We build packing lines, and our customers want their shipping cases opened, bottom-folded and taped without a person at the machine. We need a robotic carton erecting cell with its own six-axis arm, to sell with those lines at 60 a year.

1. Case: 666 x 378 x 412 mm, bottom flaps 189 mm, 1.1 kg, in 7 mm double-wall board. It must also run in 3 mm single-wall board, changed over with hand tools.
2. Output: at least 6 cases a minute.
3. Two separate stocks of flat blanks, at least 40 double-wall blanks in each, one refilled while the other feeds. Each sets without tools to blanks 650 to 1044 mm wide.
4. The bottom seam is closed by a bought tape head, 88 mm wide for 2 inch tape or 113 mm for 3 inch. It must lift out without tools.
5. Cases leave onto our conveyor with their bottoms 800 mm above the floor.
6. The arm carries 20 kg at its flange, tool included. The flange follows ISO 9409-1-50-4-M6, as some customers will fit other tools.
7. Floor area at most 4.2 x 3.7 m, without fence, cabinet and conveyor. Total mass under 900 kg. The floor is concrete and may be drilled.
8. Two people can move everything except the arm and its stand without lifting gear.
9. If one of the arm's three main axes overruns its travel, only a small spare part may be lost.
10. Supply: 380 V three-phase, 5.5 kW, and air at 6 bar. Protection IP54; the halls are dry, with board dust. Our controls group supplies cabinet and drives.
11. This is a middle-priced product: cost counts, but a stopped line costs our customers more.
12. We are a machine builder with our own machine and sheet-metal shops. Dies and moulds do not pay at this volume.

# The design

**What the case asks of the arm**

Six cases a minute leave 10 s for each. In that time the arm must free a blank, square it, close four flaps and push the case over the tape. The case weighs only 11 N, so reach, speed and the 20 kg rating size the arm.

**Four units around one arm**

The arm stands beside a 2180 x 500 mm folding station, and both magazines face it from one side. Putting the second magazine on the arm's other side would stretch the cell to about 5.9 m, against 4.2 m allowed. As laid out, the units cover 3.81 x 3.34 m.

At the farther magazine the wrist centre works 1687 mm from the swivel axis. With the shoulder 175 mm out, links of 800 mm and an elbow offset of 150 mm, it reaches 175 + 800 + 814 = 1789 mm. Links of 700 mm would stop at 1591 mm.

**Squaring the blank in the hand**

A fixed frame of opposing cups could open the case, but it would need resetting for each size and a stop in the cycle. Instead the gripper has two halves with four 55 mm cups each. One half swings 90° and takes its panel with it. At a modest 50 kPa the eight cups hold 8 x 2376 mm² x 0.05 MPa = 950 N.

The fold must turn about the case's crease, which lies in the plane of the cups, where no pin can stand. A 10 mm pin behind the 3 mm cup tray would sit 14 + 3 + 5 = 22 mm back, and the two cup planes would part by 22 x √2 = 31 mm at the crease. So two curved tracks of 66 mm radius guide four cam followers about the crease itself. The tracks are 450 HB wear plate, because the followers run in them and a slot end in each stops the fold at 90°.

A 32 mm cylinder at 6 bar pushes with 482 N on a lever of at least 35 mm, which gives 17 N·m. The stiffness of real creases is still to be tried.

**Folding with the arm's own motion**

Powered flap folders would add cylinders, valves and sensors, although the arm has to carry the case past the tape anyway. Fixed steel does the work:

- The case comes down nose first at 35°, so its leading flap slides under.
- A rail curved to 150 mm radius turns the trailing flap in as the case levels.
- Two 12 mm spring-steel rods plough the long flaps shut, and the deck presses them flat.

The deck is at 800 mm and the rail at 807 mm, one double-wall board higher. Removing four 4 mm shims sets the rail for 3 mm board.

The tape head hangs by four pins in notched bars 114 mm apart, drawn for either width. The 2 inch head with a full roll weighs about 5.8 kg.

**Feeding the blanks**

A sloping gravity magazine would need about 22° to overcome a friction of 0.4, and its push on the front blank would fade as the stack shrinks. A driven pusher keeps the blanks upright.

Its 786 mm travel holds 48 blanks at 16.1 mm. They weigh 53 kg and need about 210 N to slide. The gearmotor's 12 N·m on a 26 mm sprocket radius gives 460 N. A sensor stops the feed at the catches.

One handwheel turns a left- and right-hand screw, so both side guides close evenly on the middle, from 1064 to 588 mm apart.

**Drives against loads**

Link masses are estimates until the castings are weighed.

- **J2:** stretched out level with 20 kg, the shoulder carries about 990 N·m. The 2 kW motor gives 9.5 x 141 = 1340 N·m before losses, rated at 1000. This is tight, and it is why every link beyond the shoulder is aluminium.
- **J3:** about 345 N·m against 400.
- **J1:** the longest swing is 104° in 1.2 s. At 135°/s that leaves 0.43 s for each ramp, or 5.5 rad/s². With about 120 kg·m² this takes 660 N·m, against 750 rated.
- **J6:** the 7 kg gripper hangs about 0.20 m off the axis, so 14 N·m against 34.
- **Motor speed:** J6's top speed of 440°/s, through 80:1, needs about 5900 rpm from a motor rated at 3000. At full axis speed all six motors run above their rated speed, so their short-time range must be confirmed.

J1 to J3 use cycloidal reducers, which take the stop loads. The wrist uses compact strain wave units.

**Overrunning an axis**

Each main axis meets a 24 mm S355 pin in a urethane sleeve. J2 is the worst: 2500 N·m at 140 mm is 17.9 kN, acting about 15 mm above the seat. That gives 17 900 x 15 / 1357 = 198 MPa, below yield. A harder crash bends the pin, which is drawn out by its M8 thread and replaced. The lower arm's lug is estimated at 120 MPa when the pin yields. But a round pin bends fully only at about 1.7 times that load, and 1.7 x 120 = 204 MPa is above the 165 MPa that sand-cast A356-T6 is sure to bear. A neck of 21 mm at the pin's seat would cut this to 137 MPa and still hold J2's peak, at 295 MPa. It isn't in the model yet.

**Holding the arm down**

J2's peak of 2500 N·m would tip a free-standing platform. Arm and platform, about 390 kg, resist with 390 x 9.81 x 0.345 = 1320 N·m. Ballast would add some 350 kg and break the mass limit. Instead an M16 anchor passes down each hollow foot and sees about 2500 / 0.69 / 2 = 1.8 kN.

The platform's top is skimmed after welding. One round and one diamond pin locate the base, so a replacement arm lands in the same place.

**Making sixty a year**

- **Arm castings:** sand casting needs only patterns. Base and turret are iron, for stiffness low down; the links are A356-T6. They have at least 1° of draft, and most machined flats carry 2.5 mm of stock. At mid-length the lower arm is a box 152 mm wide with 9 mm walls, stressed to about 15 MPa at J2's peak.
- **Elbow cover:** sintered PA12, which needs no mould.
- **Frames:** sawn 50 x 50 x 3 mm tube, welded and powder coated, with screwed 1.5 mm panels.
- **Deck, rail and guides:** laser-cut and bent 304, which the board slides on unpainted.
- **Bought:** motors, reducers, bearings, belts, pneumatics, linear bushings, chain, feet and casters.

**Cables and hoses**

The harness rises through the hollow J1 reducer. A clamp in the base and a gland in the turret's deck make the leads twist over the length between them. The wrist leads pass through a 24 mm bore in J4.

The gripper's hose hangs outside, 1240 mm between its holders, and the planned cycle needs 1110 mm. J4 to J6 have no hard stops, so the controller must keep J4 + J6 within 45° while this gripper is piped.

**Building and servicing**

The turret is built upside down with its reducer and base, then bolted to the platform. Lower arm, elbow, forearm, wrist and gripper follow. Station and magazines are built separately. A fresh encoder battery plugs into a second socket before the old one comes off, so the axes keep their zeros.

**Check against the brief**

1. Case and boards: met for the sizes; the rail suits 7 and 3 mm board, and a hex key is enough to change it over. Folding real board is to be tested.
2. Output: to be tested. The planned cycle is 8.6 s, or 7 a minute, from the nearer magazine, and about 9.1 s from the farther one, where J1 swings more.
3. Blanks: met for number and width, with 48 in each magazine and widths of 588 to 1064 mm. Width is set without tools. So is a new blank height: screws at the retainer bar's two rods would need a hex key, so ratchet levers clamp it there. Refilling one magazine while the other feeds is missed: safe access depends on the fence, and nothing yet stops a person from reaching through the portal into the arm's path. Before release each magazine must be fenced in, with a loading door and a portal shutter interlocked so that only one is ever open and the pusher, run back first, has no power while the door is. Still to be worked out are the shutter's drive and its way past the retainer bar, the fence's distances and the safety circuit. A case whose shorter panel is under about 290 mm, where the outer cups end, needs another gripper.
4. Tape head: met for the 88 mm head, with 114 mm between the hangers. The 113 mm head has only 1 mm to spare, which welding can take up, so the hangers must be welded against a gauge block or set wider.
5. Outlet height: met, 800 mm.
6. Flange: met for the bolt circle, dowel hole, 31.5 mm recess and 63 mm rim. At its foot the flange is 76 mm wide, to reach over the reducer's 70 mm output. Left at that width, it would let other tools centre only in the recess, so its front 8 mm is turned down to the standard's 63 mm. J6's gauge hole lies in this rim, so a tool that grips the rim comes off before J6 is set. The 20 kg is to be tested, as J2 has almost no margin. First its 990 N·m must be worked out again with weighed castings; above 1000, a link must be lightened or J2's drive enlarged. At the middle of the cups, 221 mm off J6's axis and 210 mm out from J5's, the wrist holds only about 8 kg besides the gripper, which brings J5 to about 41 of its 44 N·m.
7. Floor area: met, 3.81 x 3.34 m. Mass: to be weighed with the portal shutters; without them the parts add up to about 820 kg, still inside the limit.
8. Moving: met by estimate. The station weighs about 130 kg and each magazine 150 kg before its shutter, on four casters rated 120 kg each.
9. Overrun: to be tested; the pins hold peak torque on paper, but they must first be necked, or the lower arm's lug could yield before its pin gives way.
10. Supply: the arm's motors add up to 5.5 kW, and the real draw is to be tested. Losses and up to 240 W at 24 V come on top, so the cycle's draw must be worked out first, and capped in the drives if it passes 5.5 kW. Air: met, 6 bar. IP54: to be tested, with motors, valves and sensors ordered to that rating.
11. Cost: not costed; the parts list has to be priced at 60 a year. Downtime: not shown; the lives of reducers, belts, hose and cups, and the spares to stock, are still to be worked out.
12. Tooling: met; casting patterns, but no dies or moulds.

The model doesn't yet have the stop pins' necks, or the magazines' fences, loading doors, portal shutters and interlocks.

design.py (build123d, millimetres) builds the pieces and their assembly, and ends with product, the parts list, where each made piece names the folder of its shop programs. Its other words: bodies: what moves as one, the first standing still; joins: how the copies of a body hold; joints: a tree, each at 0 in the pose drawn; stops: copies that meet at the end of a range; loops: pins that close a linkage; couples: gears, screws, belts and cables; springs: their two ends; cables: drawn only; order: each copy with the way it comes from, and how far; show: about six seconds of the product at work; stands: false if it is held, hung or bolted down; mounted: what a wall, door or bench holds; bends: pressed aside as the other moves; carries: the load of its use; yearly: how many are made in a year; spec: the ratings, loads, sizes and flows of such a product; drives: what moves each axis; tools: tool points with their payload. Part 1 of 6:

FILE: design.py
"""Robotic carton erecting cell: a six-axis arm on a platform, a folding and taping station, and two blank magazines."""

import functools
import math
from collections import namedtuple
from contextlib import contextmanager

from build123d import *


# ---------------------------------------------------------------- where the units stand
PLATFORM_AT, ARM_AT = (795, 1455), (810, 1505)
MAGAZINES = {"A": dict(at=(2375, 1955), turn=3, wheel=1, guide=180, pusher=150, bar=1545), "B": dict(at=(2445, 510), turn=-3, wheel=-1, guide=75, pusher=352, bar=1400)}

# ---------------------------------------------------------------- the arm's axes, from its mounting face; x forward, y left
SHOULDER_OUT, SHOULDER_UP, LOWER_ARM, ELBOW_UP, FOREARM, FLANGE_OUT = 175, 530, 800, 150, 800, 110
POSE = dict(J1=57, J2=-52, J3=52, J4=-101, J5=57.5, J6=96)
LIMITS = dict(J1=(-160, 160), J2=(-85, 135), J3=(-155, 80), J4=(-200, 200), J5=(-130, 130), J6=(-360, 360))  # the hard stops of J1 to J3 lie 5 degrees further out
STOP_PIN, STOP_BUFFER_D = (24, 30, 28), 40  # diameter, depth in its seat, height
ZERO_HOLE = (4, 8)  # a pair across each axis takes the two pins of its setting gauge at zero

# Base
BASE_FOOT, BASE_FOOT_H, BASE_SEAT, BASE_BOLTS, BASE_DOWELS = 310, 24, 20, 244, (80, 142)
BASE_NECK, BASE_RING, BASE_RING_Z, BASE_TOP, BASE_WALL = 264, 280, 212, 252, 9
BASE_BOX_H, BASE_FRONT, BASE_REAR, BASE_REAR_W, BASE_SIDE, BASE_SIDE_W = 160, 172, 230, 180, 185, 132
J1_SEAT, BASE_DECK = 207, 22
J1_STOP_R, STOP_POST_W, J1_LUG_W = 183, 56, 56
PORT_Z, PORT_PLATE, PORT_OPENING, PORT_SCREWS, PORT_T = 82, (172, 140), (142, 112), (158, 126), 5
PLUGS_Y, PLUG_SCREWS, PLUG_LEVERS, USER_PORT, AIR_PORT = (-50, 10), (32, 83), 57, (57, 30), (57, -30)  # size 10B housings, 57 over their levers
BULKHEAD, BULKHEAD_PITCH = 16, 1.5  # the thread of the user socket and the air inlet
ANCHOR_X, ANCHOR_W, ANCHOR_T, ANCHOR_SCREWS, LEAD_PITCH = -102, 90, 4, (-88, 64), 12  # the bracket that holds the harness still under the swivel
SLACK_X, SLACK_Y, SLACK_PITCH, SLACK_Z = -170, -62, 9, 6  # the leads' service loops behind the connector plate: middle, first lane, spacing and lowest point
TUBE_COLLAR, GREASE_RING, J1_OUTLET_Z = (80, 4), (74, 13), 193  # old grease leaves the J1 reducer through the cable tube's collar and a ring under it: diameter and depth
BOARD, BOARD_HOLES, BOARD_PLUGS, BOARD_X, BOARD_DROP, BATTERY_AT, BATTERY_HOLES = (60, 100, 1.6), (50, 90), (36, -30), -180, 12, (-170, 70), 64

# Turret
TURRET_Z, TURRET_FLANGE, TURRET_STEP, TURRET_D, TURRET_DECK = 255, 310, 288, 290, 345
J1_MOTOR_Y, J1_MOTOR_Z, J1_PAD, J1_BULGE = 115, 422, 142, 90
J1_GEARS, J1_GEAR_Z, J1_GEAR_W, GEAR_ROOM_TOP = (2, 25, 90), 288, 18, 315  # module, pinion, wheel
PINION_BEARING, PINION_ROOM, PINION_SCREW = (40, 62, 12), 68, 80  # 6908; cored below and above its seat, 7 clear of the teeth; length of the draw screw
CABLE_TUBE, J4_TUBE, SEAL_TRACK = (60, 52), (30, 24, 145), 16  # each has a hardened track, plunge ground without lead, for its seal
DECK_GLAND, DECK_CONDUIT_Y = (70, 7), -8  # its seat and depth
DECK_LEADS = dict(J1=[(21, 155, 9), (21, 115, 6)], J2=[(21, 25, 9), (21, 65, 6)])  # radius, angle and diameter of the power and encoder leads
HUB_D, J2_CASE_Y, J2_MOTOR_Y, J2_STOP_R, J2_STOP_ANGLES = 224, -70, 15, 140, (-109, 159)
CLAMP_AT, CLAMP_H, CLAMP_FOOT_Y, CLAMP_SEAT, CLAMP_T = (-85, -195, 400), 58, -85, TURRET_DECK - 4, 5  # the conduit clamp lies under the lower arm at its rear stop

# Lower arm: x along it, y across, z outward from the reducers' faces
ARM_Y, ARM_PARTING = -130, 18
ARM_ENDS, ARM_W, ARM_SWEEP, ARM_EDGES = (212, 184), 152, 600, (20, 10)  # the round ends, the waist, the radius between them; the outer and the inner edge
ARM_BACK = [(-120, 52), (48, 52, 40), (165, 107, 130), (650, 99, 130), (758, 40, 40), (910, 40)]  # its outer face: x, z, radius
ARM_ROOM = [(74, 26, 14), (175, 26, 60), (245, 9, 60), (640, 9, 60), (732, 18, 14), (732, 44, 14), (647, 90, 120), (168, 98, 120), (74, 54, 14)]  # the floor thickens behind the stops' lugs
ARM_WALL = 9
ARM_HUBS = [(0, 54, 30, 126), (LOWER_ARM, 42, 22, 102)]  # place, height, bolt seat, cap
ARM_GLANDS, GLAND_SCREWS, GLAND_BORE = [(100, 92), (705, 87)], (48, 62), 40
ARM_LUGS = [(J2_STOP_R, 0, 40, 48, 58), (706, 82, 36, 44, 32), (703, -62, 36, 40, 32)]  # x, y, length, width, reach
CAP_T, CAP_PCD = 2, 30
LUG_ROOT, LUG_TIE = 8, 20  # the shoulder's lug stands on a plinth that runs into its hub: root radius and height

# Elbow
J3_CASE_Y, J3_LUG_Y, J3_MOTOR_Y, J3_LUG_D, J3_STOP = -92, -49, -45, 171, (111, 50)
ELBOW_W, ELBOW_WALL, ELBOW_EDGE, ELBOW_REAR, ELBOW_FRONT, ELBOW_FLOOR, ELBOW_CHIN, ELBOW_TOP = 148, 7, 22, 4, 150, 94, 72, 278
ELBOW_NOSE = [(150, 278, 22), (166, 276, 25), (182, 268, 34), (198, 255, 46), (214, 241, 58), (232, 230, 67), (250, 226, 72)]  # x, top and corner radius, from the box to the round neck
ELBOW_GLAND, J3_LEAD, USER_GROMMET = (48, 220), (34, 20, 26), (112, 10, 14)  # the last two: x, y and hole
HOOD_REAR, HOOD_W, HOOD_Z, HOOD_CHAMFER, HOOD_WALL, HOOD_FLANGE, HOOD_SCREWS = -92, 126, (104, 272), 36, 3, 5, (136, 120)  # the cover over the J4 motor's way in
CAN_D, CAN_WALL, CAN_FROM, CAN_TO, CAN_NOTCH, CAN_SCREWS = 180, 4, -88, 205, 62, (200, 250, 300)
J4_SEAT, J4_WALL, J4_WALL_T = 245, 155, 10  # the reducer's seat; the wall between the motor and its gears
NOSE_WALL, J4_HUB_D, J4_HUB_GRIP, J4_SEAL = 14, 62, 22, (52, 7)
J4_GEARS, J4_GEAR_X, J4_GEAR_W = (1.5, 30, 50), 170, 12  # the pinion leaves with its motor through the pilot bore
J4_MOTOR_UP = J4_GEARS[0] * (J4_GEARS[1] + J4_GEARS[2]) / 2
VALVE_PLATE, VALVE_PLATE_T, VALVE_PLATE_SCREWS, VALVE_PLATE_LIFT = (-46, 142, -124, 160), 4, [(x, y) for x in (62, 132) for y in (-38, 38)], 10  # its right edge passes inside the lower arm
VALVES_AT, EJECTORS_AT, PLATE_HOLDER, PLATE_HOLDER_TURN = (8, 26), [(96, 116), (100, -72)], (-16, -96), -30
CONDUIT_D, LOOP_D, TIE_D = 38, 32, 2.5  # the black conduits, the grey loop, and the ties round them
CONDUIT_GRIP = 20  # how far a conduit stands in the ribbed mouth of its fitting
HOSE_D, HOLDER_H, HOLDER_W, HOLDER_SCREWS, AIR_D = 24, 22, 24, 40, 8  # the gripper's hose; its holders: axis over the foot, width, screws; the air and vacuum tube
WRIST_LEADS, WRIST_CLAMP = [(-4, 4, 6), (-4, -4, 5), (4, 4, 6), (4, -4, 5)], (68, 16)  # power and encoder of J5 and J6: x, y, diameter; their clamps' screws and height

# Forearm and wrist
NECK_D, NECK_WAIST, NECK_TAPER, NECK_END, NECK_PCD, NECK_ANGLES, NECK_WEB = 148, 136, (297, 311), 418, 100, (52, 90, 128), 12
FORK_ROOT, FORK_GAP, FORK_DECK, FORK_SIDE, FORK_WALL, ROOT_H, PRONG_R = 692, 54, 62, 88, 6, 70, 64
COVER_FROM, COVER_H, COVER_WALL = 438, 18, 4
COVER_SCREWS = [(x, s * z) for x, z in ((462, 59), (572, 58), (715, 56)) for s in (-1, 1)] + [(FOREARM + 56, 0)]
BELT_CENTRES, MOTOR_PLATE, MOTOR_PLATE_SCREWS = dict(J5=180, J6=275), (70, 92, 6), (50, 79)
PULLEY_TEETH, PULLEY_D, PULLEY_Y, BELT_W = 24, 37, 80, 9  # HTD 5M
WRIST_R, WRIST_HALF, WRIST_SEAT, WRIST_NOSE, WRIST_BORE, TRUNNION_PCD = 56, 52, 40, 102, 52, 61
MITRE, CROSS_SEAL = (1.5, 20, 28), (15, 25, 5)  # module, teeth, mounting distance; the cross shaft's seal
FLANGE_T, FLANGE_PCD, FLANGE_RECESS, FLANGE_RIM = 12, 50, 31.5, (63, 8)  # ISO 9409-1-50-4-M6; the rim's diameter and length

# Gripper: x out of the flange, y along the plates
ADAPTER_T, BACK_T, GRIPPER_FACE, GRIPPER_H, TRAY_T = 6, 8, 86, 245, 3
CUP_H, CUP_SEAT, CUP_PUSH, TEE_BACK, TEE_HALF = 26, 14, 8, 36, 22  # how far a bellows cup stands from its tray, free and under vacuum, and is pushed in at the pick; its tee
GRIPPER_ENDS, HINGE, HINGE_GAP = (-114, 516), (GRIPPER_FACE + CUP_SEAT, 211), 9  # the fold's axis lies in the plane of the cups, on the carton's crease
TRACK_R, TRACK_RAILS, TRACK_Z, LEAF_T = 66, (48, 83), 100, 10  # two curved tracks about that axis
FOLLOWER, FOLLOWER_ANGLES, THRUST_WASHER, TRACK_PLAY = (16, 11, 6), (209, 241), (24, 1), 0.2  # CF6 cam followers: ring, width, stud
FOLD = 90
TRACK_ARC = (FOLLOWER_ANGLES[0] - FOLD, FOLLOWER_ANGLES[1] + 1)  # the slots' ends stop the fold square
CUPS_Y, CUP_Z, CUP_D, SLOTS_Y, SLOT_Z, SLOT_SIZE = ((-62, 117), (356, 472)), 68, 55, (158, 275), 60, (70, 22)
CRANK, CYLINDER_PIVOT, CYLINDER_STROKE, FLAT_STOP_Z = 37.5, (48, -58), 80, 32
EYE_R, EYE_T, EYE_BUSH, CLEVIS_PIN, CLEVIS_W, CLEVIS_GAP, PIVOT_GAP, CLIP = 12, 10, 12, 10, 20, 10.3, 11, (8, 1)  # for the ISO 8140 clevis of a 32 bore; the clip's groove and thickness
HAND_HOLDER, HAND_HOLDER_TILT = (98, -96), 35  # where the hose is held on the fixed back plate

# Platform
PLATFORM, PLATFORM_TOP, PLATFORM_T, CORNER = (1100, 800), 215, 15, 110
PLATFORM_RIBS, PLATFORM_SKIM, DIAMOND_SHANK = 370, 1, 10  # the ribs' seams stay 12 from the dowels; the top is skimmed after welding
DIAMOND_SHOULDER = (11.8, 2)  # the diamond pin's round shoulder stands clear in the base's hole: diameter and height
PLATFORM_FOOT_H, ANCHOR, ANCHOR_ACCESS = 190, 16, 26  # a floor anchor passes down each foot, and is reached through the plate

# Frames of square tube
TUBE, TUBE_WALL, FRAME_Z, POST_CAP_T, PANEL_T, PANEL_GAP, STRIP, PANEL_INSET = 50, 3, 130, 2, 1.5, 2, (36, 5), 22
FOOT_PLATE, CASTER_AT, CASTER_SCREWS = (230, 130, 10), (170, 85), (70, 50)
END_FOOT_PLATE, END_CASTER_AT = (112, 220), (60, 180)  # the magazines' casters stand under their end rails

# Station
STATION, STATION_TOP, STATION_CROSS = (2180, 500), 500, 950
SHROUD_Y, SHROUD_TOP, SHROUD_FLAT, SHROUD_END, SHROUD_DROP, SHEET_T = 45, 800, 600, 700, 60, 2
CARTON_WALL, RAIL_SHIM = 7, (40, 4)  # double-wall board; without its shims the rail suits 3 mm single-wall
RAIL_TOP = SHROUD_TOP + CARTON_WALL  # the end flaps lie on the rail, and the long flaps beneath them on the deck
SHROUD_SCREWS, SHROUD_WINDOW, TAPE_SLOT = (90, 370, 650), (100, 595, 555, 755), (95, 585, 124)  # the slot takes a 3 inch tape head too
TAPE_PINS, TAPE_PIN_D, TAPE_COLLAR_D, TAPE_PIN_DROP, HANGER = (150, 545), 10, 16, 15, (36, 5)  # the tape head hangs in two notched bars
TAPE_ROLLER, TAPE_ARM, TAPE_ARM_W = (36, 56), [(0, 0), (72, 30), (76, 90), (57, 133)], 12  # each arm curves up from its pivot to its roller
TAPE_PIVOTS, TAPE_SWING, TAPE_CRANK, GUARD_SWING = ((557, -50), (150, -50)), 54, 28, 10  # of the applying and the wiping arm, from the shroud's top
TAPE_DRUM, TAPE_ROLL, TAPE_ANCHORS, GUARD_TAIL, GUARD_PIN = (380, -460), (300, 76, 48), ((430, -100), (260, -108)), (0, -35), (110, 5)
RAIL_BEAM_Y, RAIL_FROM, RAIL_WEB_TO, RAIL_W, RAIL_T, RAIL_CURVE, RAIL_R, RAIL_RISE, RAIL_SCREWS = 220, 945, 2150, 70, 6, 2040, 150, 1010, (1030, 1380, 1730, 2080)
WEB_T, RAIL_TONGUE = 3, 20
PLOUGH_D, PLOUGH_AT, PLOUGH_TOP, PLOUGH_R, PLOUGH_REACH, PLOUGH_DIP, PLOUGH_SPLAY = 12, (645, 55), SHROUD_TOP, 48, 550, 19, 22
PLOUGH_BAR, PLOUGH_BAR_Z = 30, 705

# Magazine
MAGAZINE, MAGAZINE_TOP, PORTAL_TOP = (1280, 1200), 480, 1620
SHAFT_D, SUPPORT_H, SUPPORT_SCREWS, SHOE_H, SHOE_SCREWS = 20, 31, 42, 21, (40, 40)  # SK20 supports and SC20UU shoes
BOLT_SLEEVE = (12, 8.4, TUBE - TUBE_WALL)  # it keeps a through bolt from crushing the tube
CROSS_X, SUPPORTS_Y, BED_Y, BED_Z = (260, 1020), (66, 400), 85, 485
BED_BAR, BED_BOLTS, BED_SUPPORT_X = (60, 240, 30), (160, 444), 25  # a bar inside each end rail carries the sunk bed; its bolts' spacing and height
SCREW_X, BEARING_SCREWS, SCREW_WAIST = 640, 56, 260  # KFL003 bearing units
GUIDE_Z, GUIDE_H, GUIDE_T, GUIDE_FOOT, GUIDE_LIP, GUIDE_SHOE_Y, GUIDE_SCREWS = 527, 155, 3, 80, 15, 48, 30
PUSHER_PLATE, PUSHER_POST_H, PUSHER_POST_Y, PUSHER_BAR, PUSHER_BARS_Z, PUSHER_SHOES_X, PUSHER_TRAVEL = (300, 260, 8), 746, BED_Y, 580, (562, 1065), (115, 265), (94, 880)
CHAIN_PITCH, CHAIN_ROLLER, CHAIN_INSIDE, CHAIN_PLATE, CHAIN_LINKS = 9.525, 6.35, 5.72, (8.2, 2.4), 222  # ISO 606 06B-1; the height of its plates, and the two layers' thickness
SPROCKET_TEETH, SPROCKET_W, DRIVE_X, CHAIN_ANCHOR_X, CHAIN_ANCHOR_SCREWS = 17, 5.3, 154, 150, 28
IDLER_ARM, IDLER_HUB, IDLER_SCREWS, IDLER_TAKE_UP = (100, 20), (-9, 12), (12, 38), 12  # length and square; the hub's ends; the screws from the bar's edge
IDLER_SCREW, IDLER_TAP, IDLER_SLOT_W, END_WASHER = 8, 22, 10, (24, 8.4, 2)  # the arm's clamp: thread, its depth, the slot's width and the washer
DRIVE_FACE, DRIVE_BRACKET_T, DRIVE_BRACKET_SCREWS, COLLAR = 19, 5, (-16, -38), (36, 14)  # the gearmotor's face and the bracket's screws, from the chain
CATCH, CATCH_Y, CATCH_LIP = (48, 102, 4), 170, 12
GUSSET, END_CAP_T = (60, 28, 6, 35), 4  # the gusset: leg, width, wall, screw from the corner
SENSOR_Y, SENSOR_TILT, SENSOR_SCREWS, SENSOR_H = 600, 35, 32, 34
RETAINER_X, RETAINER_Z, RETAINER_D, RETAINER_BAR_D, CLAMP_OFFSET, FINGERS_Y = -28, (950, 1600), 12, 20, 20, (170, 660, 1040)
ROD_JAWS, ROD_PINCH_X = (20, 24), 12  # a cross clamp's jaws: reach from the rod and width; their screw from the rod
SOCKETS = [(y, z) for y in (1040, 1095) for z in (260, 325)]
BLANKS_X, BLANKS_DEEP, BLANK_COUNT, CARTON, FLAP = TUBE + CATCH[2], 258, 16, (666, 378, 412), 189

PITCH = {3: 0.5, 4: 0.7, 5: 0.8, 6: 1, 8: 1.25, 10: 1.5, 12: 1.75, 16: 2, 36: 3}
CLEAR = {3: 3.4, 4: 4.5, 5: 5.5, 6: 6.6, 8: 9, 10: 11, 12: 13.5, 16: 18}
HEAD = {3: 5.5, 4: 7, 5: 8.5, 6: 10, 8: 13, 10: 16, 12: 18, 16: 24}
DRILL_POINT, LEAD_IN, CORD, PLAY, PRESS = 140, 0.6, 2.5, 0.04, 0.01
GASKET_T, GASKET, OUTPUT_RING = 1, 0.8, 45  # rubber sheet as cut and as squeezed; the O-ring on the outputs of J2 and J3
DRAFT, STOCK = 1, 2.5  # of the sand castings, whose sizes hold at the parting; the stock lies on their machined flats
SLOPE = math.tan(math.radians(DRAFT))
RIVET_NUTS = {4: (6, 10), 6: (9, 14)}  # hole and length as set

Servo = namedtuple("Servo", "name side pilot pcd screw flange shaft reach stator brake encoder grams")
SERVOS = {"J1": Servo("AC servo motor 1.5 kW 7.2 N m 380 V, 24 V brake, 17-bit absolute encoder", 130, 110, 145, 8, 14, 22, 55, 145, 52, 40, 9000),
          "J2": Servo("AC servo motor 2 kW 9.5 N m 380 V, 24 V brake, 17-bit absolute encoder", 130, 110, 145, 8, 14, 22, 55, 170, 52, 50, 10800),
          "J3": Servo("AC servo motor 1 kW 4.8 N m 380 V, 24 V brake, 17-bit absolute encoder", 110, 95, 130, 8, 12, 19, 45, 135, 48, 38, 6000),
          "Wrist": Servo("AC servo motor 400 W 1.27 N m 220 V, 24 V brake, 17-bit absolute encoder", 60, 50, 70, 5, 8, 14, 32, 80, 32, 23, 1700),
          "J6": Servo("AC servo motor 200 W 0.64 N m 220 V, 24 V brake, 17-bit absolute encoder", 60, 50, 70, 5, 8, 14, 32, 60, 32, 23, 1300)}
Cycloid = namedtuple("Cycloid", "name flange thick spigot sunk length pcd screw count output out_pcd out_screw out_count bore ratio grams")
CYCLOIDS = {"J1": Cycloid("hollow cycloidal reducer, size 100C, 36.75:1", 250, 23, 200, 20, 48, 230, 10, 12, 170, 136, 12, 8, 72, 36.75, 14600),
            "J2": Cycloid("cycloidal reducer, size 100N, 141:1", 196, 25, 160, 20, 60, 178, 8, 12, 130, 90, 12, 8, 38, 141, 12000),
            "J3": Cycloid("cycloidal reducer, size 42N, 105:1", 160, 20, 124, 16, 38, 144, 6, 12, 100, 70, 10, 8, 32, 105, 6300)}
Wave = namedtuple("Wave", "name flange thick pilot length pcd screw count first output out_pcd out_screw shaft hollow tail ratio grams")
WAVES = {"J4": Wave("hollow strain wave reducer, size 32, 50:1, with crossed roller bearing for 580 N m", 142, 26, 110, 56, 130, 5, 12, 0, 112, 72, 6, 45, 36, 45, 50, 4500),
         "J5": Wave("strain wave reducer, size 20, 80:1, with crossed roller bearing", 90, 17, 0, 39, 82, 3, 8, 22.5, 70, 42, 4, 14, 0, 18, 80, 1300),
         "J6": Wave("strain wave reducer, size 20, 80:1, with crossed roller bearing", 90, 17, 0, 39, 82, 3, 8, 22.5, 70, 42, 4, 10, 0, 47, 80, 1300)}
MOTOR_GAPS, INPUT_GRIP = dict(J2=J2_MOTOR_Y - J2_CASE_Y, J3=J3_MOTOR_Y - J3_CASE_Y), 26
J6_SEAT = FLANGE_OUT - FLANGE_T - WAVES["J6"].length

BLUE, WHITE, CREAM, SKY, BLACK = "#6ba6d9 paint", "#eeede6 paint", "#dedbd0 paint", "#83bde6 paint", "black paint"
STEEL, STAINLESS, ALUMINIUM, CAST_ALUMINIUM = "mild steel S235", "stainless steel 304", "aluminium 6061-T6", "aluminium A356"  # the foundry delivers A356 heat treated to T6


# ---------------------------------------------------------------- features, used inside BuildPart
X, Y, Z = Vector(1, 0, 0), Vector(0, 1, 0), Vector(0, 0, 1)
ADD, CUT, FLIP = Mode.ADD, Mode.SUBTRACT, Rot(180, 0, 0)
PIECES, MAKERS, CUTS = {}, {}, []  # the parts list, each piece's function, and the machined features of the piece in hand


def listed(name, **entry):
    """Enters a piece in the parts list. Its solid is built once and carries its machined features as .cuts."""
    def enter(build):
        @functools.cache
        def make():
            CUTS.clear()
            part = build()
            part.cuts = list(CUTS)
            return part
        PIECES[name], MAKERS[name] = entry, make
        return make
    return enter


def made(name, material, finish, **more):
    return listed(name, folder=name.lower().replace(" ", "_"), material=material, finish=finish, **more)


def bought(name, what, finish, grams, material="steel", **more):
    return listed(name, bought=what, finish=finish, grams=round(grams, 1), material=material, **more)


def at(x=0, y=0, z=0, out=Z):
    """A place on a face; its z points out of the material."""
    return Plane((x, y, z), x_dir=Y if abs(out.X) > 0.9 else X, z_dir=out).location


def polar(r, angle):
    return r * math.cos(math.radians(angle)), r * math.sin(math.radians(angle))


def ring(face, pcd, count, start=None):
    first = 180 / count if start is None else start
    return [face * Pos(*polar(pcd / 2, first + 360 * k / count)) for k in range(count)]


def grid(face, dx, dy):
    return [face * Pos(x, y) for x in sorted({-dx / 2, dx / 2}) for y in sorted({-dy / 2, dy / 2})]


def lifted(spots, by):
    return [spot * Pos(0, 0, by) for spot in spots]


def disc(d, z0, z1, on=Location(), mode=ADD, edge=0):
    solid = Solid.make_cylinder(d / 2, z1 - z0, Plane.XY.offset(z0))
    with Locations(*(on if isinstance(on, list) else [on])):
        add(solid.fillet(edge, solid.edges().filter_by(GeomType.CIRCLE)) if edge else solid, mode=mode)


def block(x0, x1, y0, y1, z0, z1, r=0, along=None, on=Location(), mode=ADD):
    """A box; r rounds all its edges, or those along one axis."""
    solid = Solid.make_box(x1 - x0, y1 - y0, z1 - z0, Plane((x0, y0, z0)))
    with Locations(*(on if isinstance(on, list) else [on])):
        add(solid.fillet(r, solid.edges().filter_by(along) if along else solid.edges()) if r else solid, mode=mode)


def blend(casting, r=6):
    """Fillets the corners that the last feature left."""
    fillet(casting.edges(Select.NEW), r)


def outline(points):
    """A face through corners (x, y) or (x, y, radius)."""
    face = Face(Wire.make_polygon([p[:2] for p in points]))
    for x, y, r in (p for p in points if len(p) > 2):
        face = face.fillet_2d(r, [min(face.vertices(), key=lambda v: math.hypot(v.X - x, v.Y - y))])
    return face


def oblong(w, h, r=0, x=0, y=0):
    return outline([(x + a * w / 2, y + b * h / 2, *([r] if r else [])) for a, b in ((-1, -1), (1, -1), (1, 1), (-1, 1))])


def span(x0, x1, y0, y1, r=0):
    return oblong(x1 - x0, y1 - y0, r, (x0 + x1) / 2, (y0 + y1) / 2)


def round_face(d, x=0, y=0):
    return Face(Wire.make_circle(d / 2, Plane((x, y, 0))))


def slot_face(length, width):
    with BuildSketch(mode=Mode.PRIVATE) as slot:
        SlotOverall(length, width)
    return slot.face()


def prism(face, z0, z1, on=Location(), mode=ADD, edge=0):
    solid = Solid.extrude(Pos(0, 0, z0) * face, (0, 0, z1 - z0))
    ends = solid.faces().sort_by(Axis.Z)
    with Locations(*(on if isinstance(on, list) else [on])):
        add(solid.fillet(edge, ends[0].edges() + ends[-1].edges()) if edge else solid, mode=mode)


def drawn(face, *ends, parting=0, on=Location(), mode=ADD, edge=0, corners=0):
    """A cast prism: face is its section at the parting, and it narrows toward one end or two by the draft. edge rounds all edges of the ends, corners those along y; an end on z = 0 stays square."""
    halves = []
    for z in ends:
        half, neutral = Solid.extrude(Pos(0, 0, parting) * face, (0, 0, z - parting)), Plane((0, 0, parting), z_dir=(0, 0, z - parting))
        halves.append(half.draft(half.faces().filter_by(Axis.Z, reverse=True), neutral, DRAFT))
    solid = halves[0].fuse(halves[1]).solid() if halves[1:] else halves[0]
    rims = [rim for end in solid.faces().filter_by(Axis.Z) if abs(end.center().Z) > 1e-3 for rim in end.edges() if edge or abs((rim % 0.5).Y) > 0.9]
    with Locations(*(on if isinstance(on, list) else [on])):
        add(solid.fillet(edge or corners, rims) if edge or corners else solid, mode=mode)


def ruled(rows):
    """A solid with straight sides through the sections (z, face)."""
    return Solid.make_loft([(Pos(0, 0, z) * face).outer_wire() for z, face in rows], ruled=True)


def ridged(face, half=0, pull=Y):
    """Trims a cast flat that lies along the pull to a ridge on the parting. One that is machined, and reaches half from the parting, keeps its stock."""
    top, far = STOCK + half * SLOPE if half else 0, 300
    across = Plane(face.position, x_dir=pull, z_dir=pull.cross(Plane(face).z_dir)).location
    prism(outline([(-far, top - far * SLOPE), (0, top), (far, top - far * SLOPE), (far, 60), (-far, 60)]), -far, far, across, CUT)


def revolved(points):
    """A solid about z through (diameter, z)."""
    return Solid.revolve(Face(Wire.make_polygon([(d / 2, 0, z) for d, z in points])), 360, Axis.Z)


def turned(points, lead=0.5, on=Location()):
    """A lathe profile (diameter, z), from the bottom outward and up, back down the bore; square outside corners get a lead-in."""
    profile = []
    for a, b, c in zip(points[-1:] + points[:-1], points, points[1:] + points[:1]):
        come, go = Vector((b[0] - a[0]) / 2, b[1] - a[1]), Vector((c[0] - b[0]) / 2, c[1] - b[1])
        if b[0] and lead and come.cross(go).Z > 0 and abs(come.dot(go)) < 1e-6 and min(come.length, go.length) > 2.4 * lead:
            profile += [(b[0] + 2 * v.X, b[1] + v.Y) for v in (come.normalized() * -lead, go.normalized() * lead)]
        else:
            profile.append(b)
    add(on * revolved(profile))
    CUTS.append(dict(kind="turn", profile=profile))


def point_of(d, angle=DRILL_POINT):
    return d / 2 / math.tan(math.radians(angle / 2))


def cut(kind, spots, tool, **sizes):
    spots = spots if isinstance(spots, list) else [spots]
    if tool:
        with Locations(*spots):
            add(tool, mode=CUT)
    CUTS.append(dict(kind=kind, spots=spots, **sizes))


def drilled(spots, d, depth, through=True, reamed=False, above=0, point=DRILL_POINT):
    """A plain hole; above: the material that may stand over the spot."""
    floor = depth + (0.01 if through else 0)
    end = [(d - 0.2, -floor), (d - 0.2, -floor - 0.5), (0, -floor - 0.5 - point_of(d - 0.2))] if reamed and not through else [(0, -floor - (0 if through else point_of(d, point)))]
    cut("drill", spots, revolved([(0, above), (d, above), (d, -floor), *end]), d=d, depth=depth, through=through, reamed=reamed, above=above)


def tapped(spots, d, depth, through=False, above=0):
    core, floor = round((d - PITCH[d]) * 20) / 20, depth + 2 * PITCH[d]
    end = [(0, -depth)] if through else [(core, -depth), (core, -floor), (0, -floor - point_of(core))]
    cut("tap", spots, revolved([(0, above), (d, above), (d, -depth), *end]), d=d, core=core, depth=depth, floor=floor, through=through, above=above)


def bored(spots, d, depth, through=False, fit=False, above=0):
    """A flat-bottomed round seat; a fit is finished to H7, and has a lead-in unless a cast funnel stands above it."""
    lead = fit and not above
    mouth = [(d + 2 * LEAD_IN, 0), (d, -LEAD_IN)] if lead else [(d, above)]
    cut("bore", spots, revolved([(0, above), *mouth, (d, -depth), (0, -depth)]), d=d, depth=depth, through=through, fit=fit, lead=lead, above=above)


def sealed_seat(face, d, depth, through=False):
    """A pilot bore with a step for an O-ring at its mouth, squeezed by a fifth."""
    bored(face, d + 2.6 * CORD, 0.8 * CORD)
    bored(face * Pos(0, 0, -0.8 * CORD), d, depth - 0.8 * CORD, through, fit=True)


def slotted(spot, length, width, depth):
    """A slot with round ends along the spot's x, one cutter wide."""
    cut("slot", spot, Solid.extrude(slot_face(length, width), (0, 0, -depth)), length=length, width=width, depth=depth)


def arc_slot_face(r, angles, width):
    with BuildSketch(mode=Mode.PRIVATE) as slot:
        SlotArc(Edge.make_circle(r, start_angle=angles[0], end_angle=angles[1]), width)
    return slot.face()


def arc_slotted(spot, r, angles, width, depth):
    """A through slot with round ends, on an arc about the spot."""
    cut("arc", spot, Solid.extrude(arc_slot_face(r, angles, width), (0, 0, -depth)), r=r, angles=angles, width=width, depth=depth)


def ring_faced(spot, inner, outer, depth):
    """The machined floor of a cast ring-shaped pocket."""
    cut("ring", spot, revolved([(inner, 0), (inner, -depth), (outer, -depth), (outer, 0)]), inner=inner, outer=outer, depth=depth)


def zero_hole(spot):
    drilled(spot, *ZERO_HOLE, through=False, reamed=True, above=1)
    CUTS[-1]["jig"] = True  # reamed in a jig that sits on the piece's machined seats


def plugged(spots, depth):
    """A drilled way with the thread of a grease plug at its mouth."""
    drilled(spots, 8.5, depth)
    tapped(spots, 10, 12)


def rivet_nut_seats(spots, size):
    """Holes in one wall of a tube, countersunk for the nuts' heads."""
    d = RIVET_NUTS[size][0]
    cut("drill", spots, revolved([(0, 0), (d + 1.2, 0), (d, -0.6), (d, -TUBE_WALL), (0, -TUBE_WALL)]), d=d, depth=TUBE_WALL, through=True, reamed=False, above=0, countersink=d + 1.2)


def countersunk(spots, size, depth):
    """Clearance holes for ISO 10642 screws, their heads flush."""
    d, head = CLEAR[size], round(2.24 * size + 0.04, 1)
    cut("drill", spots, revolved([(0, 0), (head, 0), (d, (d - head) / 2), (d, -depth), (0, -depth)]), d=d, depth=depth, through=True, reamed=False, above=0, countersink=head)


def faced(face, region):
    """A machined flat: the stock over it goes, within region."""
    cut("face", face, Solid.extrude(region, (0, 0, 3 * STOCK)), region=region)


def pocketed(face, region, depth, through=False):
    cut("pocket", face, Solid.extrude(region, (0, 0, -depth)), region=region, depth=depth, through=through)


def thread(spot, d, depth, male=False, start=0, pitch=None):
    return {"male": male, "d": d, "pitch": pitch or PITCH[d], "from": list((spot * Pos(0, 0, -start)).position), "to": list((spot * Pos(0, 0, -depth)).position)}


def threads(spots, d, depth):
    return [thread(spot, d, depth) for spot in spots]


def gear_face(module, teeth, backlash=0.15):
    """Involute teeth at 20 degrees, one of them on +x."""
    pitch, root, tip = module * teeth / 2, module * (teeth / 2 - 1.25), module * (teeth / 2 + 1)
    base, involute = pitch * math.cos(math.radians(20)), lambda a: math.tan(a) - a
    half = lambda r: math.degrees((math.pi * module - 2 * backlash) / (4 * pitch) + involute(math.radians(20)) - involute(math.acos(min(base / r, 1))))
    low, edges = root + 0.4 * module, []
    for k in range(teeth):
        a, b = 360 * k / teeth, 360 * (k + 1) / teeth
        up, down = ([polar(r, a + s * half(r)) for r in radii] for s, radii in ((-1, (low, pitch, tip)), (1, (tip, pitch, low))))
        edges += [Edge.make_three_point_arc(*up), Edge.make_line(up[2], down[0]), Edge.make_three_point_arc(*down), Edge.make_three_point_arc(down[2], polar(root, (a + b) / 2), polar(low, b - half(low)))]
    return Face(Wire(edges))


def toothed(module, teeth, z0, z1):
    prism(round_face(module * (teeth + 4)) - gear_face(module, teeth), z0, z1, mode=CUT)
    CUTS.append(dict(kind="hob", module=module, teeth=teeth, z0=z0, z1=z1))


def key_size(shaft):
    """DIN 6885: the key's width, and how far it stands from the axis."""
    return (6, shaft / 2 + 2.5) if shaft > 17 else (5, shaft / 2 + 2) if shaft > 12 else (3, shaft / 2 + 1.2)


def keyway(shaft, z0, z1):
    w, to = key_size(shaft)
    block(0, to + 0.3, -w / 2, w / 2, z0, z1, mode=CUT)
    CUTS.append(dict(kind="keyway", w=w, to=to + 0.3, z0=z0, z1=z1))


def bent(points, t, r=None):
    """The section of a sheet of thickness t that lies left of the line through points, with inner radius r."""
    r, ps = r or t, [Vector(p) for p in points]
    ways = [(b - a).normalized() for a, b in zip(ps, ps[1:])]
    near, far = [points[0]], [ps[0] + Z.cross(ways[0]) * t]
    far = [(far[0].X, far[0].Y)]
    for p, a, b in zip(ps[1:], ways, ways[1:]):
        q, left = p + Z.cross(a + b) * (t / (1 + a.dot(b))), a.cross(b).Z > 0
        near.append((p.X, p.Y, r + t * left))
        far.append((q.X, q.Y, r + t * (not left)))
    last = ps[-1] + Z.cross(ways[-1]) * t
    return outline([*near, points[-1], (last.X, last.Y), *far[::-1]])


def square_tube(length, mitres=(0, 0)):
    """Square tube along x from 0; a mitred end is cut back on the +y side."""
    along = at(out=X)
    prism(oblong(TUBE, TUBE, 2 * TUBE_WALL - 1) - oblong(TUBE - 2 * TUBE_WALL, TUBE - 2 * TUBE_WALL, TUBE_WALL - 1), 0, length, along)
    for end, way, mitre in zip((0, length), (1, -1), mitres):
        if mitre:
            prism(outline([(end - way, -TUBE / 2 - 1), (end + way * (TUBE + 1), TUBE / 2 + 1), (end - way, TUBE / 2 + 1)]), -TUBE, TUBE, mode=CUT)
    CUTS.append(dict(kind="saw", length=length, mitres=mitres, section=dict(type="box", w=TUBE, h=TUBE, wall=TUBE_WALL, r=2 * TUBE_WALL - 1)))


def flat_piece(face, t, holes=(), taps=()):
    """A plate on z = 0 with cut holes (x, y, diameter) and tapped ones (x, y, size)."""
    with BuildPart() as plate:
        prism(face, 0, t)
        for d in {h[2] for h in holes}:
            disc(d, 0, t, [Pos(x, y) for x, y, size in holes if size == d], CUT)
        for d in sorted({h[2] for h in taps}):
            tapped([at(x, y, t) for x, y, size in taps if size == d], d, t, through=True)
    return plate.part


def pattern(spots, size):
    return [(spot.position.X, spot.position.Y, size) for spot in spots]


# ---------------------------------------------------------------- standard parts
def standard_screw(kind, d, length):
    name = f"{dict(ISO4762='Screw', ISO7380='Button screw', ISO10642='Countersunk screw', ISO4026='Set screw')[kind]} M{d}x{length}"

    def build():
        high = dict(ISO4762=d, ISO7380=0.55 * d, ISO10642=0, ISO4026=0)[kind]
        with BuildPart() as screw:
            disc(d, -length, 0)
            if kind == "ISO4762":
                disc(HEAD[d], 0, high)
            if kind == "ISO7380":
                add(revolved([(0, 0), (1.9 * d, 0), (1.9 * d, 0.1 * d), (1.5 * d, 0.38 * d), (0.8 * d, high), (0, high)]))
            if kind == "ISO10642":
                add(revolved([(0, -0.62 * d), (d, -0.62 * d), (2.24 * d, 0), (0, 0)]))
            prism(outline([polar(0.45 * d if kind == "ISO4762" else 0.29 * d, 60 * k) for k in range(6)]), high - 0.45 * d, high, mode=CUT)
        return screw.part

    if name not in PIECES:
        listed(name, bought=f"{kind} M{d}x{length}")(build)
    return name


def hexagon(flats):
    return outline([polar(flats / math.sqrt(3), 60 * k) for k in range(6)])


def sleeve(outer, inner, z0, z1):
    with BuildPart() as part:
        prism(round_face(outer) - round_face(inner) if inner else round_face(outer), z0, z1)
    return part.part


def o_ring(bore):
    name = f"O ring {bore}"
    listed(name, bought=f"ORING {bore}x{CORD}")(lambda: Solid.make_torus((bore + CORD) / 2, CORD / 2))
    return name


def ball_bearing(number, bore, outer, width, split, grams=None):
    """Two rings that stand on z = 0."""
    entry = dict(bought=f"deep groove ball bearing {number}-2RS {bore}x{outer}x{width}", finish="steel", material="steel", grams=grams // 2) if grams else dict(bought=f"BEARING {number}")
    listed(f"Bearing {number} inner", **entry)(lambda: sleeve(split, bore, 0, width))
    listed(f"Bearing {number} outer", **entry)(lambda: sleeve(outer, split + 0.4, 0, width))


ball_bearing(6816, 80, 100, 10, 88, 150)
ball_bearing(6814, 70, 90, 10, 78, 134)
ball_bearing(6908, *PINION_BEARING, 48, 112)
ball_bearing(6902, 15, 28, 7, 19.2, 16)
make_dowel_12 = listed("Dowel 12", bought="ISO2338 12x30")(lambda: sleeve(12, 0, 0, 30))
make_dowel_6 = listed("Dowel 6", bought="ISO2338 6x20")(lambda: sleeve(6, 0, 0, 20))
make_wheel_pin = bought("Wheel pin", "slotted spring pin ISO 8752 4x28", "blackened steel", 1.7)(lambda: sleeve(4, 2.4, 0, 28))  # 4.4 before it is driven in
make_shaft_pin = bought("Shaft pin", "slotted spring pin ISO 8752 4x16", "blackened steel", 1)(lambda: sleeve(4, 2.4, 0, 16))
WASHERS = {10: (20, 10.5, 0, 2), 12: (24, 13, 0, 2.5), 16: (30, 17, 0, 3)}
for size, sizes in WASHERS.items():
    listed(f"Washer M{size}", bought=f"ISO7089 M{size}")(functools.partial(sleeve, *sizes))
make_end_washer = bought("End washer", f"large washer ISO 7093 M{IDLER_SCREW}", "zinc steel", 6)(lambda: sleeve(*END_WASHER[:2], 0, END_WASHER[2]))
make_nut_m6 = listed("Nut M6", bought="ISO4032 M6")(lambda: flat_piece(hexagon(10), 5.2, [(0, 0, 6)]))
make_lock_nut_m4 = listed("Lock nut M4", bought="ISO4035 M4")(lambda: flat_piece(hexagon(7), 2, [(0, 0, 4)]))
make_lock_nut_m6 = listed("Lock nut M6", bought="ISO4035 M6")(lambda: flat_piece(hexagon(10), 3.2, [(0, 0, 6)]))
make_serrated_washer = bought("Serrated washer", "serrated lock washer DIN 6798 A M6", "zinc steel", 0.4)(lambda: sleeve(11, 6.4, 0, 0.7))
make_earth_lug = bought("Earth lug", "crimp ring terminal M6 for 2.5 mm2", "tin", 1.2, "copper")(lambda: flat_piece(round_face(11) + oblong(6, 16, y=8), 1, [(0, 0, 6.4)]))
KEYS = {14: 12, 10: 10}  # the length on each shaft diameter


def rivet_nut(size):
    """As set in a tube's wall, its head flush."""
    d, length = RIVET_NUTS[size]
    with BuildPart() as nut:
        turned([(size, -length), (d, -length), (d, -TUBE_WALL - 1.5), (d + 3, -TUBE_WALL - 1.5), (d + 3, -TUBE_WALL), (d, -TUBE_WALL), (d, -0.6), (d + 1.2, 0), (size + 0.6, 0), (size + 0.6, 0.45 * -length), (size, 0.45 * -length)], 0)
    return nut.part


def parallel_key(shaft):
    with BuildPart() as key:
        prism(slot_face(KEYS[shaft], key_size(shaft)[0]), -key_size(shaft)[0], 0)
    return key.part


for size, (_, length) in RIVET_NUTS.items():
    bought(f"Rivet nut M{size}", f"blind rivet nut M{size}, small countersunk head, grip 3", "zinc steel", size * size / 10, set=True, threads=[thread(Location(), size, length, start=0.45 * length)])(functools.partial(rivet_nut, size))
for shaft, length in KEYS.items():
    bought(f"Key {key_size(shaft)[0]}", "parallel key DIN 6885 A {0}x{0}x{1}".format(key_size(shaft)[0], length), "steel", key_size(shaft)[0] ** 2 * length / 140)(functools.partial(parallel_key, shaft))


@listed("Nut M12", bought="ISO4035 M12")
def make_nut_m12():
    return flat_piece(hexagon(18), 6, [(0, 0, 12)])


@listed("Pin clip", bought=f"DIN6799 {CLIP[0]}")
def make_pin_clip():
    return flat_piece(round_face(16) - oblong(6.6, 10, y=5), CLIP[1], [(0, 0, CLIP[0])])


@bought("Diamond pin", f"hardened diamond locating pin with shoulder, head 12 g6 x 15, shank {DIAMOND_SHANK} p6 x 14", "steel", 16)
def make_diamond_pin():
    """Its lands lie across the line to the round dowel, so that it only clocks the base"""
    shoulder, head = DIAMOND_SHOULDER[0], PLATFORM_T + DIAMOND_SHOULDER[1]
    with BuildPart() as pin:
        turned([(0, 1), (DIAMOND_SHANK + 0.02, 1), (DIAMOND_SHANK + 0.02, PLATFORM_T), (shoulder, PLATFORM_T), (shoulder, head), (11.99, head), (11.99, 30), (0, 30)], 0.3)
        prism(round_face(20) - outline([(-9, 0), (0, -5), (9, 0), (0, 5)]), head, 30, mode=CUT)
    return pin.part


# ---------------------------------------------------------------- bought drives
def servo_parts(label, m):
    """Flange face on z = 0, shaft along +z, plugs on +x."""
    core, big = 0.5 * m.side, m.side > 100
    brake_end, end, plug = -m.stator - m.brake, -m.stator - m.brake - m.encoder, 0.2 * m.side
    corners = ring(Location(), m.pcd, 4)
    relief = [c * Rot(0, 0, 45 + 90 * k) for k, c in enumerate(corners)]

    def frame(z0, z1):
        block(-m.side / 2, m.side / 2, -m.side / 2, m.side / 2, z0, z1, 0.1 * m.side, Axis.Z)
        block(-HEAD[m.screw] / 2 - 1, 40, -HEAD[m.screw] / 2 - 2, HEAD[m.screw] / 2 + 2, z0 - 1, min(z1, -m.flange), 3, Axis.Z, relief, CUT)

    @bought(f"{label} motor stator", m.name, BLACK, 0.52 * m.grams)
    def stator():
        with BuildPart() as part:
            frame(-m.stator, 0)
            disc(m.pilot - PLAY, 0, 5 if big else 3)
            block(m.side / 2 - 1, m.side / 2 + 0.7 * plug, -0.7 * plug, 0.7 * plug, -m.stator + 4, -m.stator + 4 + 1.5 * plug, 3, Axis.X)  # power and brake socket
            if big:
                block(-0.28 * m.side, 0.28 * m.side, m.side / 2 - 1.5, m.side / 2 + 1, -m.stator + 14, -m.flange - 12, on=[Location(), Rot(0, 0, 90), Rot(0, 0, 180)], mode=CUT)
            disc(CLEAR[m.screw], -m.flange, 0, corners, CUT)
            disc(core + 1, -m.stator + 8, -m.flange - 6, mode=CUT)
            disc(m.shaft + 0.1, -m.stator, 5, mode=CUT)
        return part.part

    @bought(f"{label} motor rotor", m.name, "steel", 0.25 * m.grams, **(dict(threads=[thread(at(z=m.reach), 8, 19)]) if big else {}))
    def rotor():
        w, to = key_size(m.shaft)
        with BuildPart() as part:
            turned([(0, end + 10), (m.shaft, end + 10), (m.shaft, -m.stator + 8.1), (core, -m.stator + 8.1), (core, -m.flange - 6.1), (m.shaft, -m.flange - 6.1), (m.shaft, m.reach), (0, m.reach)])
            block(0, to, -w / 2 + 0.02, w / 2 - 0.02, m.reach - (32 if big else 13), m.reach - 1)
            if big:
                disc(8, m.reach - 19, m.reach, mode=CUT)  # centre hole DIN 332-D
            disc(1.3 * core, brake_end + 9, brake_end + 13)  # brake disc
            disc(0.8 * core, end + 10, end + 12)  # code disc
        return part.part

    @bought(f"{label} motor brake", m.name, BLACK, 0.18 * m.grams)
    def brake():
        with BuildPart() as part:
            frame(brake_end, -m.stator)
            disc(1.3 * core + 2, brake_end + 8.7, brake_end + 13.3, mode=CUT)
            disc(m.shaft + 1, brake_end, -m.stator, mode=CUT)
        return part.part

    @bought(f"{label} motor encoder", m.name, "black plastic", 0.05 * m.grams, "plastic")
    def encoder():
        with BuildPart() as part:
            disc(0.84 * m.side, end, brake_end)
            fillet(part.edges().sort_by(Axis.Z)[0], 0.06 * m.side)
            block(0.38 * m.side, 0.42 * m.side + plug, -plug / 2, plug / 2, end + 6, end + 6 + plug, 2, Axis.X)  # encoder socket
            disc(0.8 * core + 4, end + 6, brake_end, mode=CUT)
        return part.part


def cycloid_parts(label, c):
    """The flange's seat on z = 0, the spigot below, the output face at z = length."""
    inside, taps, journal = c.output + 0.2, ring(at(z=c.length), c.out_pcd, c.out_count), c.bore - 2

    @bought(f"{label} reducer case", c.name, BLUE, 0.4 * c.grams)
    def case():
        with BuildPart() as part:
            turned([(inside, -c.sunk), (c.spigot - PLAY, -c.sunk), (c.spigot - PLAY, 0), (c.flange, 0), (c.flange, c.thick), (c.spigot, c.thick), (c.spigot, c.length - 5), (inside, c.length - 5),
                    (inside, c.thick), (inside + 10, c.thick), (inside + 10, 0), (inside, 0)])
            disc(CLEAR[c.screw], 0, c.thick, ring(Location(), c.pcd, c.count), CUT)
        return part.part

    @bought(f"{label} reducer output", c.name, "steel", 0.54 * c.grams, threads=threads(taps, c.out_screw, 24))
    def output():
        with BuildPart() as part:
            turned([(c.bore, -c.sunk), (c.output - PLAY, -c.sunk), (c.output - PLAY, 0.1), (c.output + 10, 0.1), (c.output + 10, c.thick - 0.1), (c.output - PLAY, c.thick - 0.1), (c.output - PLAY, c.length), (c.bore, c.length)])
            disc(c.out_screw, -24, 0, taps, CUT)
        return part.part

    @bought(f"{label} reducer input", c.name, "steel", 0.06 * c.grams)
    def input_gear():
        with BuildPart() as part:
            if label == "J1":  # the centre gear, hollow for the cable tube
                top, low = TURRET_Z - GEAR_ROOM_TOP - 10, TURRET_Z - J1_GEAR_Z
                turned([(64, top), (80 + PRESS, top), (80 + PRESS, top + 10), (86, top + 10), (86, low), (c.bore - 0.2, low), (c.bore - 0.2, 0), (64, 0)])
                prism(gear_face(J1_GEARS[0], J1_GEARS[2]) - round_face(84), low - J1_GEAR_W, low)
            else:
                m, gap = SERVOS[label], MOTOR_GAPS[label]
                seat = m.reach - gap + INPUT_GRIP
                turned([(m.shaft + 0.02, 12 - gap), (journal + 1.8, 12 - gap), (journal + 1.8, c.length - 8), (15, c.length - 8), (15, seat), (CLEAR[8], seat), (CLEAR[8], m.reach - gap), (m.shaft + 0.02, m.reach - gap)])
                keyway(m.shaft, 12 - gap, m.reach - gap)
        return part.part


def wave_screws(face, w):
    return ring(face, w.pcd, w.count, w.first)

def wave_parts(label, w):
    """The flange's back on z = 0, the output face at z = length, the input shaft toward -z."""
    taps, cam, journal = ring(at(z=w.length), w.out_pcd, 8), 0.62 * w.output, dict(J4=52, J6=15).get(label, w.shaft)
    bore = journal + 0.2

    @bought(f"{label} reducer case", w.name, BLUE if w.hollow else "steel", 0.45 * w.grams)
    def case():
        with BuildPart() as part:
            back = [(bore, -4), (w.pilot - PLAY, -4), (w.pilot - PLAY, 0)] if w.pilot else [(bore, 0)]
            turned([*back, (w.flange - PLAY, 0), (w.flange - PLAY, w.thick), (w.output + 0.2, w.thick), (w.output + 0.2, w.thick - 3), (w.output + 5, w.thick - 3), (w.output + 5, 5), (bore, 5)])
            disc(CLEAR[w.screw], 0, w.thick, wave_screws(Location(), w), CUT)
        return part.part

    @bought(f"{label} reducer output", w.name, "steel", 0.42 * w.grams, threads=threads(taps, w.out_screw, 10))
    def output():
        with BuildPart() as part:
            turned([(cam + 6.2, 5.1), (w.output + 4.8, 5.1), (w.output + 4.8, w.thick - 3.1), (w.output - PLAY, w.thick - 3.1), (w.output - PLAY, w.length), (w.hollow, w.length), (w.hollow, w.length - 13), (cam + 6.2, w.length - 13)])
            disc(w.out_screw, -10, 0, taps, CUT)
        return part.part

    @bought(f"{label} wave generator", w.name, "steel", 0.13 * w.grams)
    def generator():
        seat = J4_HUB_GRIP - w.tail if w.hollow else MITRE[2] - J6_SEAT  # the J4 gear stops on it; it takes the mitre gear's thrust at its mounting distance
        shoulder = [(w.shaft, seat), (journal, seat)] if journal > w.shaft else []
        wide, to = key_size(w.shaft)
        with BuildPart() as part:
            turned([(w.hollow, -w.tail), (w.shaft, -w.tail), *shoulder, (journal, 5.1), (cam + 6, 5.1), (cam + 6, w.length - 13.1), (w.hollow, w.length - 13.1)])
            block(w.shaft / 2 - 2, to, 0.02 - wide / 2, wide / 2 - 0.02, 1 - w.tail, (J4_HUB_GRIP - 1 if w.hollow else 14) - w.tail)  # its key
        return part.part


for label, sizes in SERVOS.items():
    servo_parts(label, sizes)
for label, sizes in CYCLOIDS.items():
    cycloid_parts(label, sizes)
for label, sizes in WAVES.items():
    wave_parts(label, sizes)

PULLEY_SCREW = at(-PULLEY_D / 2, 0, 9.5, -X)


def pulley(flanged):
    rim = [(43, 3), (43, 4), (PULLEY_D, 4), (PULLEY_D, 15), (43, 15), (43, 16)] if flanged else [(PULLEY_D, 3), (PULLEY_D, 16)]
    with BuildPart() as wheel:
        turned([(14, 0), (18, 0), (18, 3), *rim, (14, 16)], 0.3)
        disc(3.1, *((4, 15) if flanged else (3, 16)), ring(Location(), PULLEY_D - 1.2, PULLEY_TEETH, 0), CUT)
        disc(4, 7 - PULLEY_D / 2 - 1, 0, PULLEY_SCREW, CUT)
        keyway(14, 0, 16)
    return wheel.part


for name, flanges, grams in (("Pulley", "two flanges", 45), ("Motor pulley", "no flanges", 36)):  # the belt slides on and off over the motor's pulley
    bought(name, f"timing pulley HTD 5M, 24 teeth, {flanges}, bore 14 with keyway", "aluminium", grams, "aluminium", threads=[thread(PULLEY_SCREW, 4, PULLEY_D / 2 - 7)])(functools.partial(pulley, name == "Pulley"))


def belt(centres):
    with BuildPart() as loop:
        with BuildSketch():
            with Locations((-centres / 2, 0)):
                SlotCenterToCenter(centres, PULLEY_D + 3.6)
                SlotCenterToCenter(centres, PULLEY_D, mode=CUT)
        extrude(amount=BELT_W)
    return loop.part


for label, centres in BELT_CENTRES.items():
    bought(f"{label} belt", f"timing belt HTD {2 * centres + 5 * PULLEY_TEETH}-5M-{BELT_W}", "black rubber", 25, "rubber")(functools.partial(belt, centres))

MITRE_SCREW = at(-11, 0, MITRE[2] - 4.5, -X)


@bought("Mitre gear", "hardened mitre gear, module 1.5, 20 teeth, bore 10 with keyway", "blackened steel", 55, threads=[thread(MITRE_SCREW, 4, 6)])
def make_mitre_gear():
    """The cone's apex is the origin."""
    module, teeth, back = MITRE
    r, small = module * teeth / 2, 0.7
    flank = [(0.95, -1.5), (0.93, -0.75), (0.72, 0), (0.26, 0.95)]
    section = [Vector(r + h * module / math.sqrt(2), s * w * module, r - h * module / math.sqrt(2)) for s in (1, -1) for w, h in flank[::s]]
    root = (2 * r - 2.6 * module / math.sqrt(2), r + 1.3 * module / math.sqrt(2))
    with BuildPart() as gear:
        add(revolved([(10, small * root[1]), (small * root[0], small * root[1]), root, (22, root[1] + 2.6), (22, back), (10, back)]))
        tooth = Solid.make_loft([Wire.make_polygon([p * k for p in section]) for k in (0.995, small + 0.02)], ruled=True)
        with PolarLocations(0, teeth):
            add(tooth)
        disc(4, -7, 0, MITRE_SCREW, CUT)
        keyway(10, 0, back)
    return gear.part


# ---------------------------------------------------------------- bought fittings of the arm
@bought("Lip seal", "radial shaft seal 60x80x8 NBR", "black rubber", 30, "rubber NBR")
def make_lip_seal():
    with BuildPart() as seal:
        turned([(76, 0), (80.3, 0), (80.3, 8), (63, 8), (59.2, 3), (59.2, 2), (65, 2), (66, 6), (76, 6)], 0)
    return seal.part


def small_lip_seal(shaft, outer, width):
    """Its back on z = 0; its lip looks along z, toward the grease."""
    with BuildPart() as seal:
        turned([(shaft + 1, 0), (outer + 0.3, 0), (outer + 0.3, width), (outer - 3, width), (outer - 3, 1.5), (shaft + 4, 1.5), (shaft + 3.5, width - 1.5), (shaft - 0.8, width - 1.5), (shaft - 0.8, width - 2.5)], 0)
    return seal.part


for name, sizes, grams in (("J4 lip seal", (J4_TUBE[0], *J4_SEAL), 8), ("Cross shaft seal", CROSS_SEAL, 3)):  # their lips run at up to 5.4 m/s
    bought(name, "radial shaft seal {}x{}x{} FKM".format(*sizes), "black rubber", grams, "rubber FKM")(functools.partial(small_lip_seal, *sizes))


@made("Stop pin", "structural steel S355", "blackened steel")
def make_stop_pin():
    """It holds a drive's peak torque. A crash at speed bends it before a casting breaks; it is then drawn by its thread and renewed."""
    d, depth, high = STOP_PIN
    with BuildPart() as pin:
        turned([(0, -depth), (d - PLAY, -depth), (d - PLAY, high), (0, high)], 0.8)
        tapped(at(z=high), 8, 12)
    return pin.part


for name, finish in (("Stop buffer", "#30343a rubber"), ("Swivel buffer", "#6ba6d9 rubber"), ("Elbow buffer", "#eeede6 rubber")):
    bought(name, "urethane buffer sleeve {}x{}x{}, 90 Shore A".format(STOP_BUFFER_D, *STOP_PIN[::2]), finish, 27, "rubber")(lambda: sleeve(STOP_BUFFER_D, STOP_PIN[0] - 0.5, 0, STOP_PIN[2]))


@bought("Grease plug", "headless hexagon socket plug M10, thread coated with sealant", "blackened steel", 4, threads=[thread(Location(), 10, 8, True)])
def make_grease_plug():
    with BuildPart() as plug:
        turned([(0, -8), (10, -8), (10, 0), (0, 0)])
        prism(hexagon(5), -4, 0, mode=CUT)
    return plug.part


@bought("Blanking plug", "ribbed blanking plug 11 mm", "#eeede6 plastic", 1, "plastic")
def make_blanking_plug():
    with BuildPart() as plug:
        turned([(0, -FORK_WALL), (11.08, -FORK_WALL), (11.08, 0), (13, 0), (13, 1), (0, 1)], 0.3)
    return plug.part


@bought("Deck gland", "split push-in cable gland 70 mm, IP65, for a 32 mm conduit and four leads", "black rubber", 70, "rubber NBR")
def make_deck_gland():
    """It shuts the J1 cable way, and grips the leads clear of the tube's rim."""
    (seat, depth), conduit = DECK_GLAND, Pos(0, DECK_CONDUIT_Y)
    with BuildPart() as gland:
        turned([(0, -depth), (seat + 0.6, -depth), (seat + 0.6, 0), (seat + 6, 0), (seat + 6, 6), (0, 6)])
        disc(39, 6, 28, conduit)
        disc(32, 6, 28, conduit, CUT)
        disc(29, -depth, 6, conduit, CUT)
        for r, angle, d in sum(DECK_LEADS.values(), []):
            disc(d, -depth, 6, Pos(*polar(r, angle)), CUT)
    return gland.part


FLOOR_LEADS, ELBOW_ROOF = [(-4, -4, 6), (5, 0, 5)], 10  # x, y and diameter in the grommet; the wall under the valves


def grommet(hole, wall, leads):
    with BuildPart() as rubber:
        turned([(0, -2), (hole + 2, -2), (hole + 2, 0), (hole + 0.4, 0), (hole + 0.4, wall), (hole + 5, wall), (hole + 5, wall + 2), (0, wall + 2)])
        for x, y, d in leads:
            disc(d, -2, wall + 2, Pos(x, y), CUT)
    return rubber.part


make_roof_grommet = bought("Roof grommet", "split grommet 14 mm for a 10 mm wall and a 6 mm lead", "black rubber", 2, "rubber")(lambda: grommet(USER_GROMMET[2], ELBOW_ROOF, [(0, 0, 6)]))
make_plate_grommet = bought("Plate grommet", "split grommet 14 mm for a 4 mm wall and a 6 mm lead", "black rubber", 1, "rubber")(lambda: grommet(USER_GROMMET[2], VALVE_PLATE_T, [(0, 0, 6)]))
make_floor_grommet = bought("Floor grommet", "split two-hole grommet 26 mm for a 7 mm wall", "black rubber", 6, "rubber")(lambda: grommet(J3_LEAD[2], ELBOW_WALL, FLOOR_LEADS))


def gland_flange():
    block(-31, 31, -37, 37, 0, 6, 8, Axis.Z)
    disc(CLEAR[5], 0, 6, grid(Location(), *GLAND_SCREWS), CUT)


@bought("Conduit elbow", f"flanged elbow fitting for a {CONDUIT_D} mm corrugated conduit", "black plastic", 90, "plastic")
def make_conduit_elbow():
    with BuildPart() as elbow:
        gland_flange()
        block(-26, 26, -25, 25, 0, 58, 14, Axis.Y, Pos(0, 0, 0))
        disc(52, 0, 44, at(0, 0, 34, X), edge=2)
        disc(GLAND_BORE, 0, 34, mode=CUT)
        disc(CONDUIT_D, -20, 44, at(0, 0, 34, X), CUT)
    return elbow.part


@bought("Conduit gland", f"flanged straight fitting for a {CONDUIT_D} mm corrugated conduit", "black plastic", 70, "plastic")
def make_conduit_gland():
    with BuildPart() as gland:
        gland_flange()
        turned([(0, 0), (58, 0), (58, 28), (52, 30), (52, 34), (60, 34), (60, 58), (50, 64), (0, 64)])
        disc(CONDUIT_D, 0, 64, mode=CUT)
    return gland.part


CLAMP_SPOTS = grid(at(z=-CLAMP_H / 2, out=-Z), 0, 50)


@bought("Conduit clamp", f"conduit holder with ribbed inserts for a {LOOP_D} and a {CONDUIT_D} mm corrugated conduit", "black plastic", 150, "plastic", threads=threads(CLAMP_SPOTS, 6, 14))
def make_conduit_clamp():
    with BuildPart() as clamp:
        block(-24, 24, -42, 42, -CLAMP_H / 2, CLAMP_H / 2, 10, Axis.X)
        disc(56, -40, 40, at(out=X), edge=3)
        disc(LOOP_D, -40, 0, at(out=X), CUT)
        disc(CONDUIT_D, 0, 40, at(out=X), CUT)
        disc(6, -14, 0, CLAMP_SPOTS, CUT)
    return clamp.part


HOLDER_SPOTS = grid(Location(), 0, HOLDER_SCREWS)
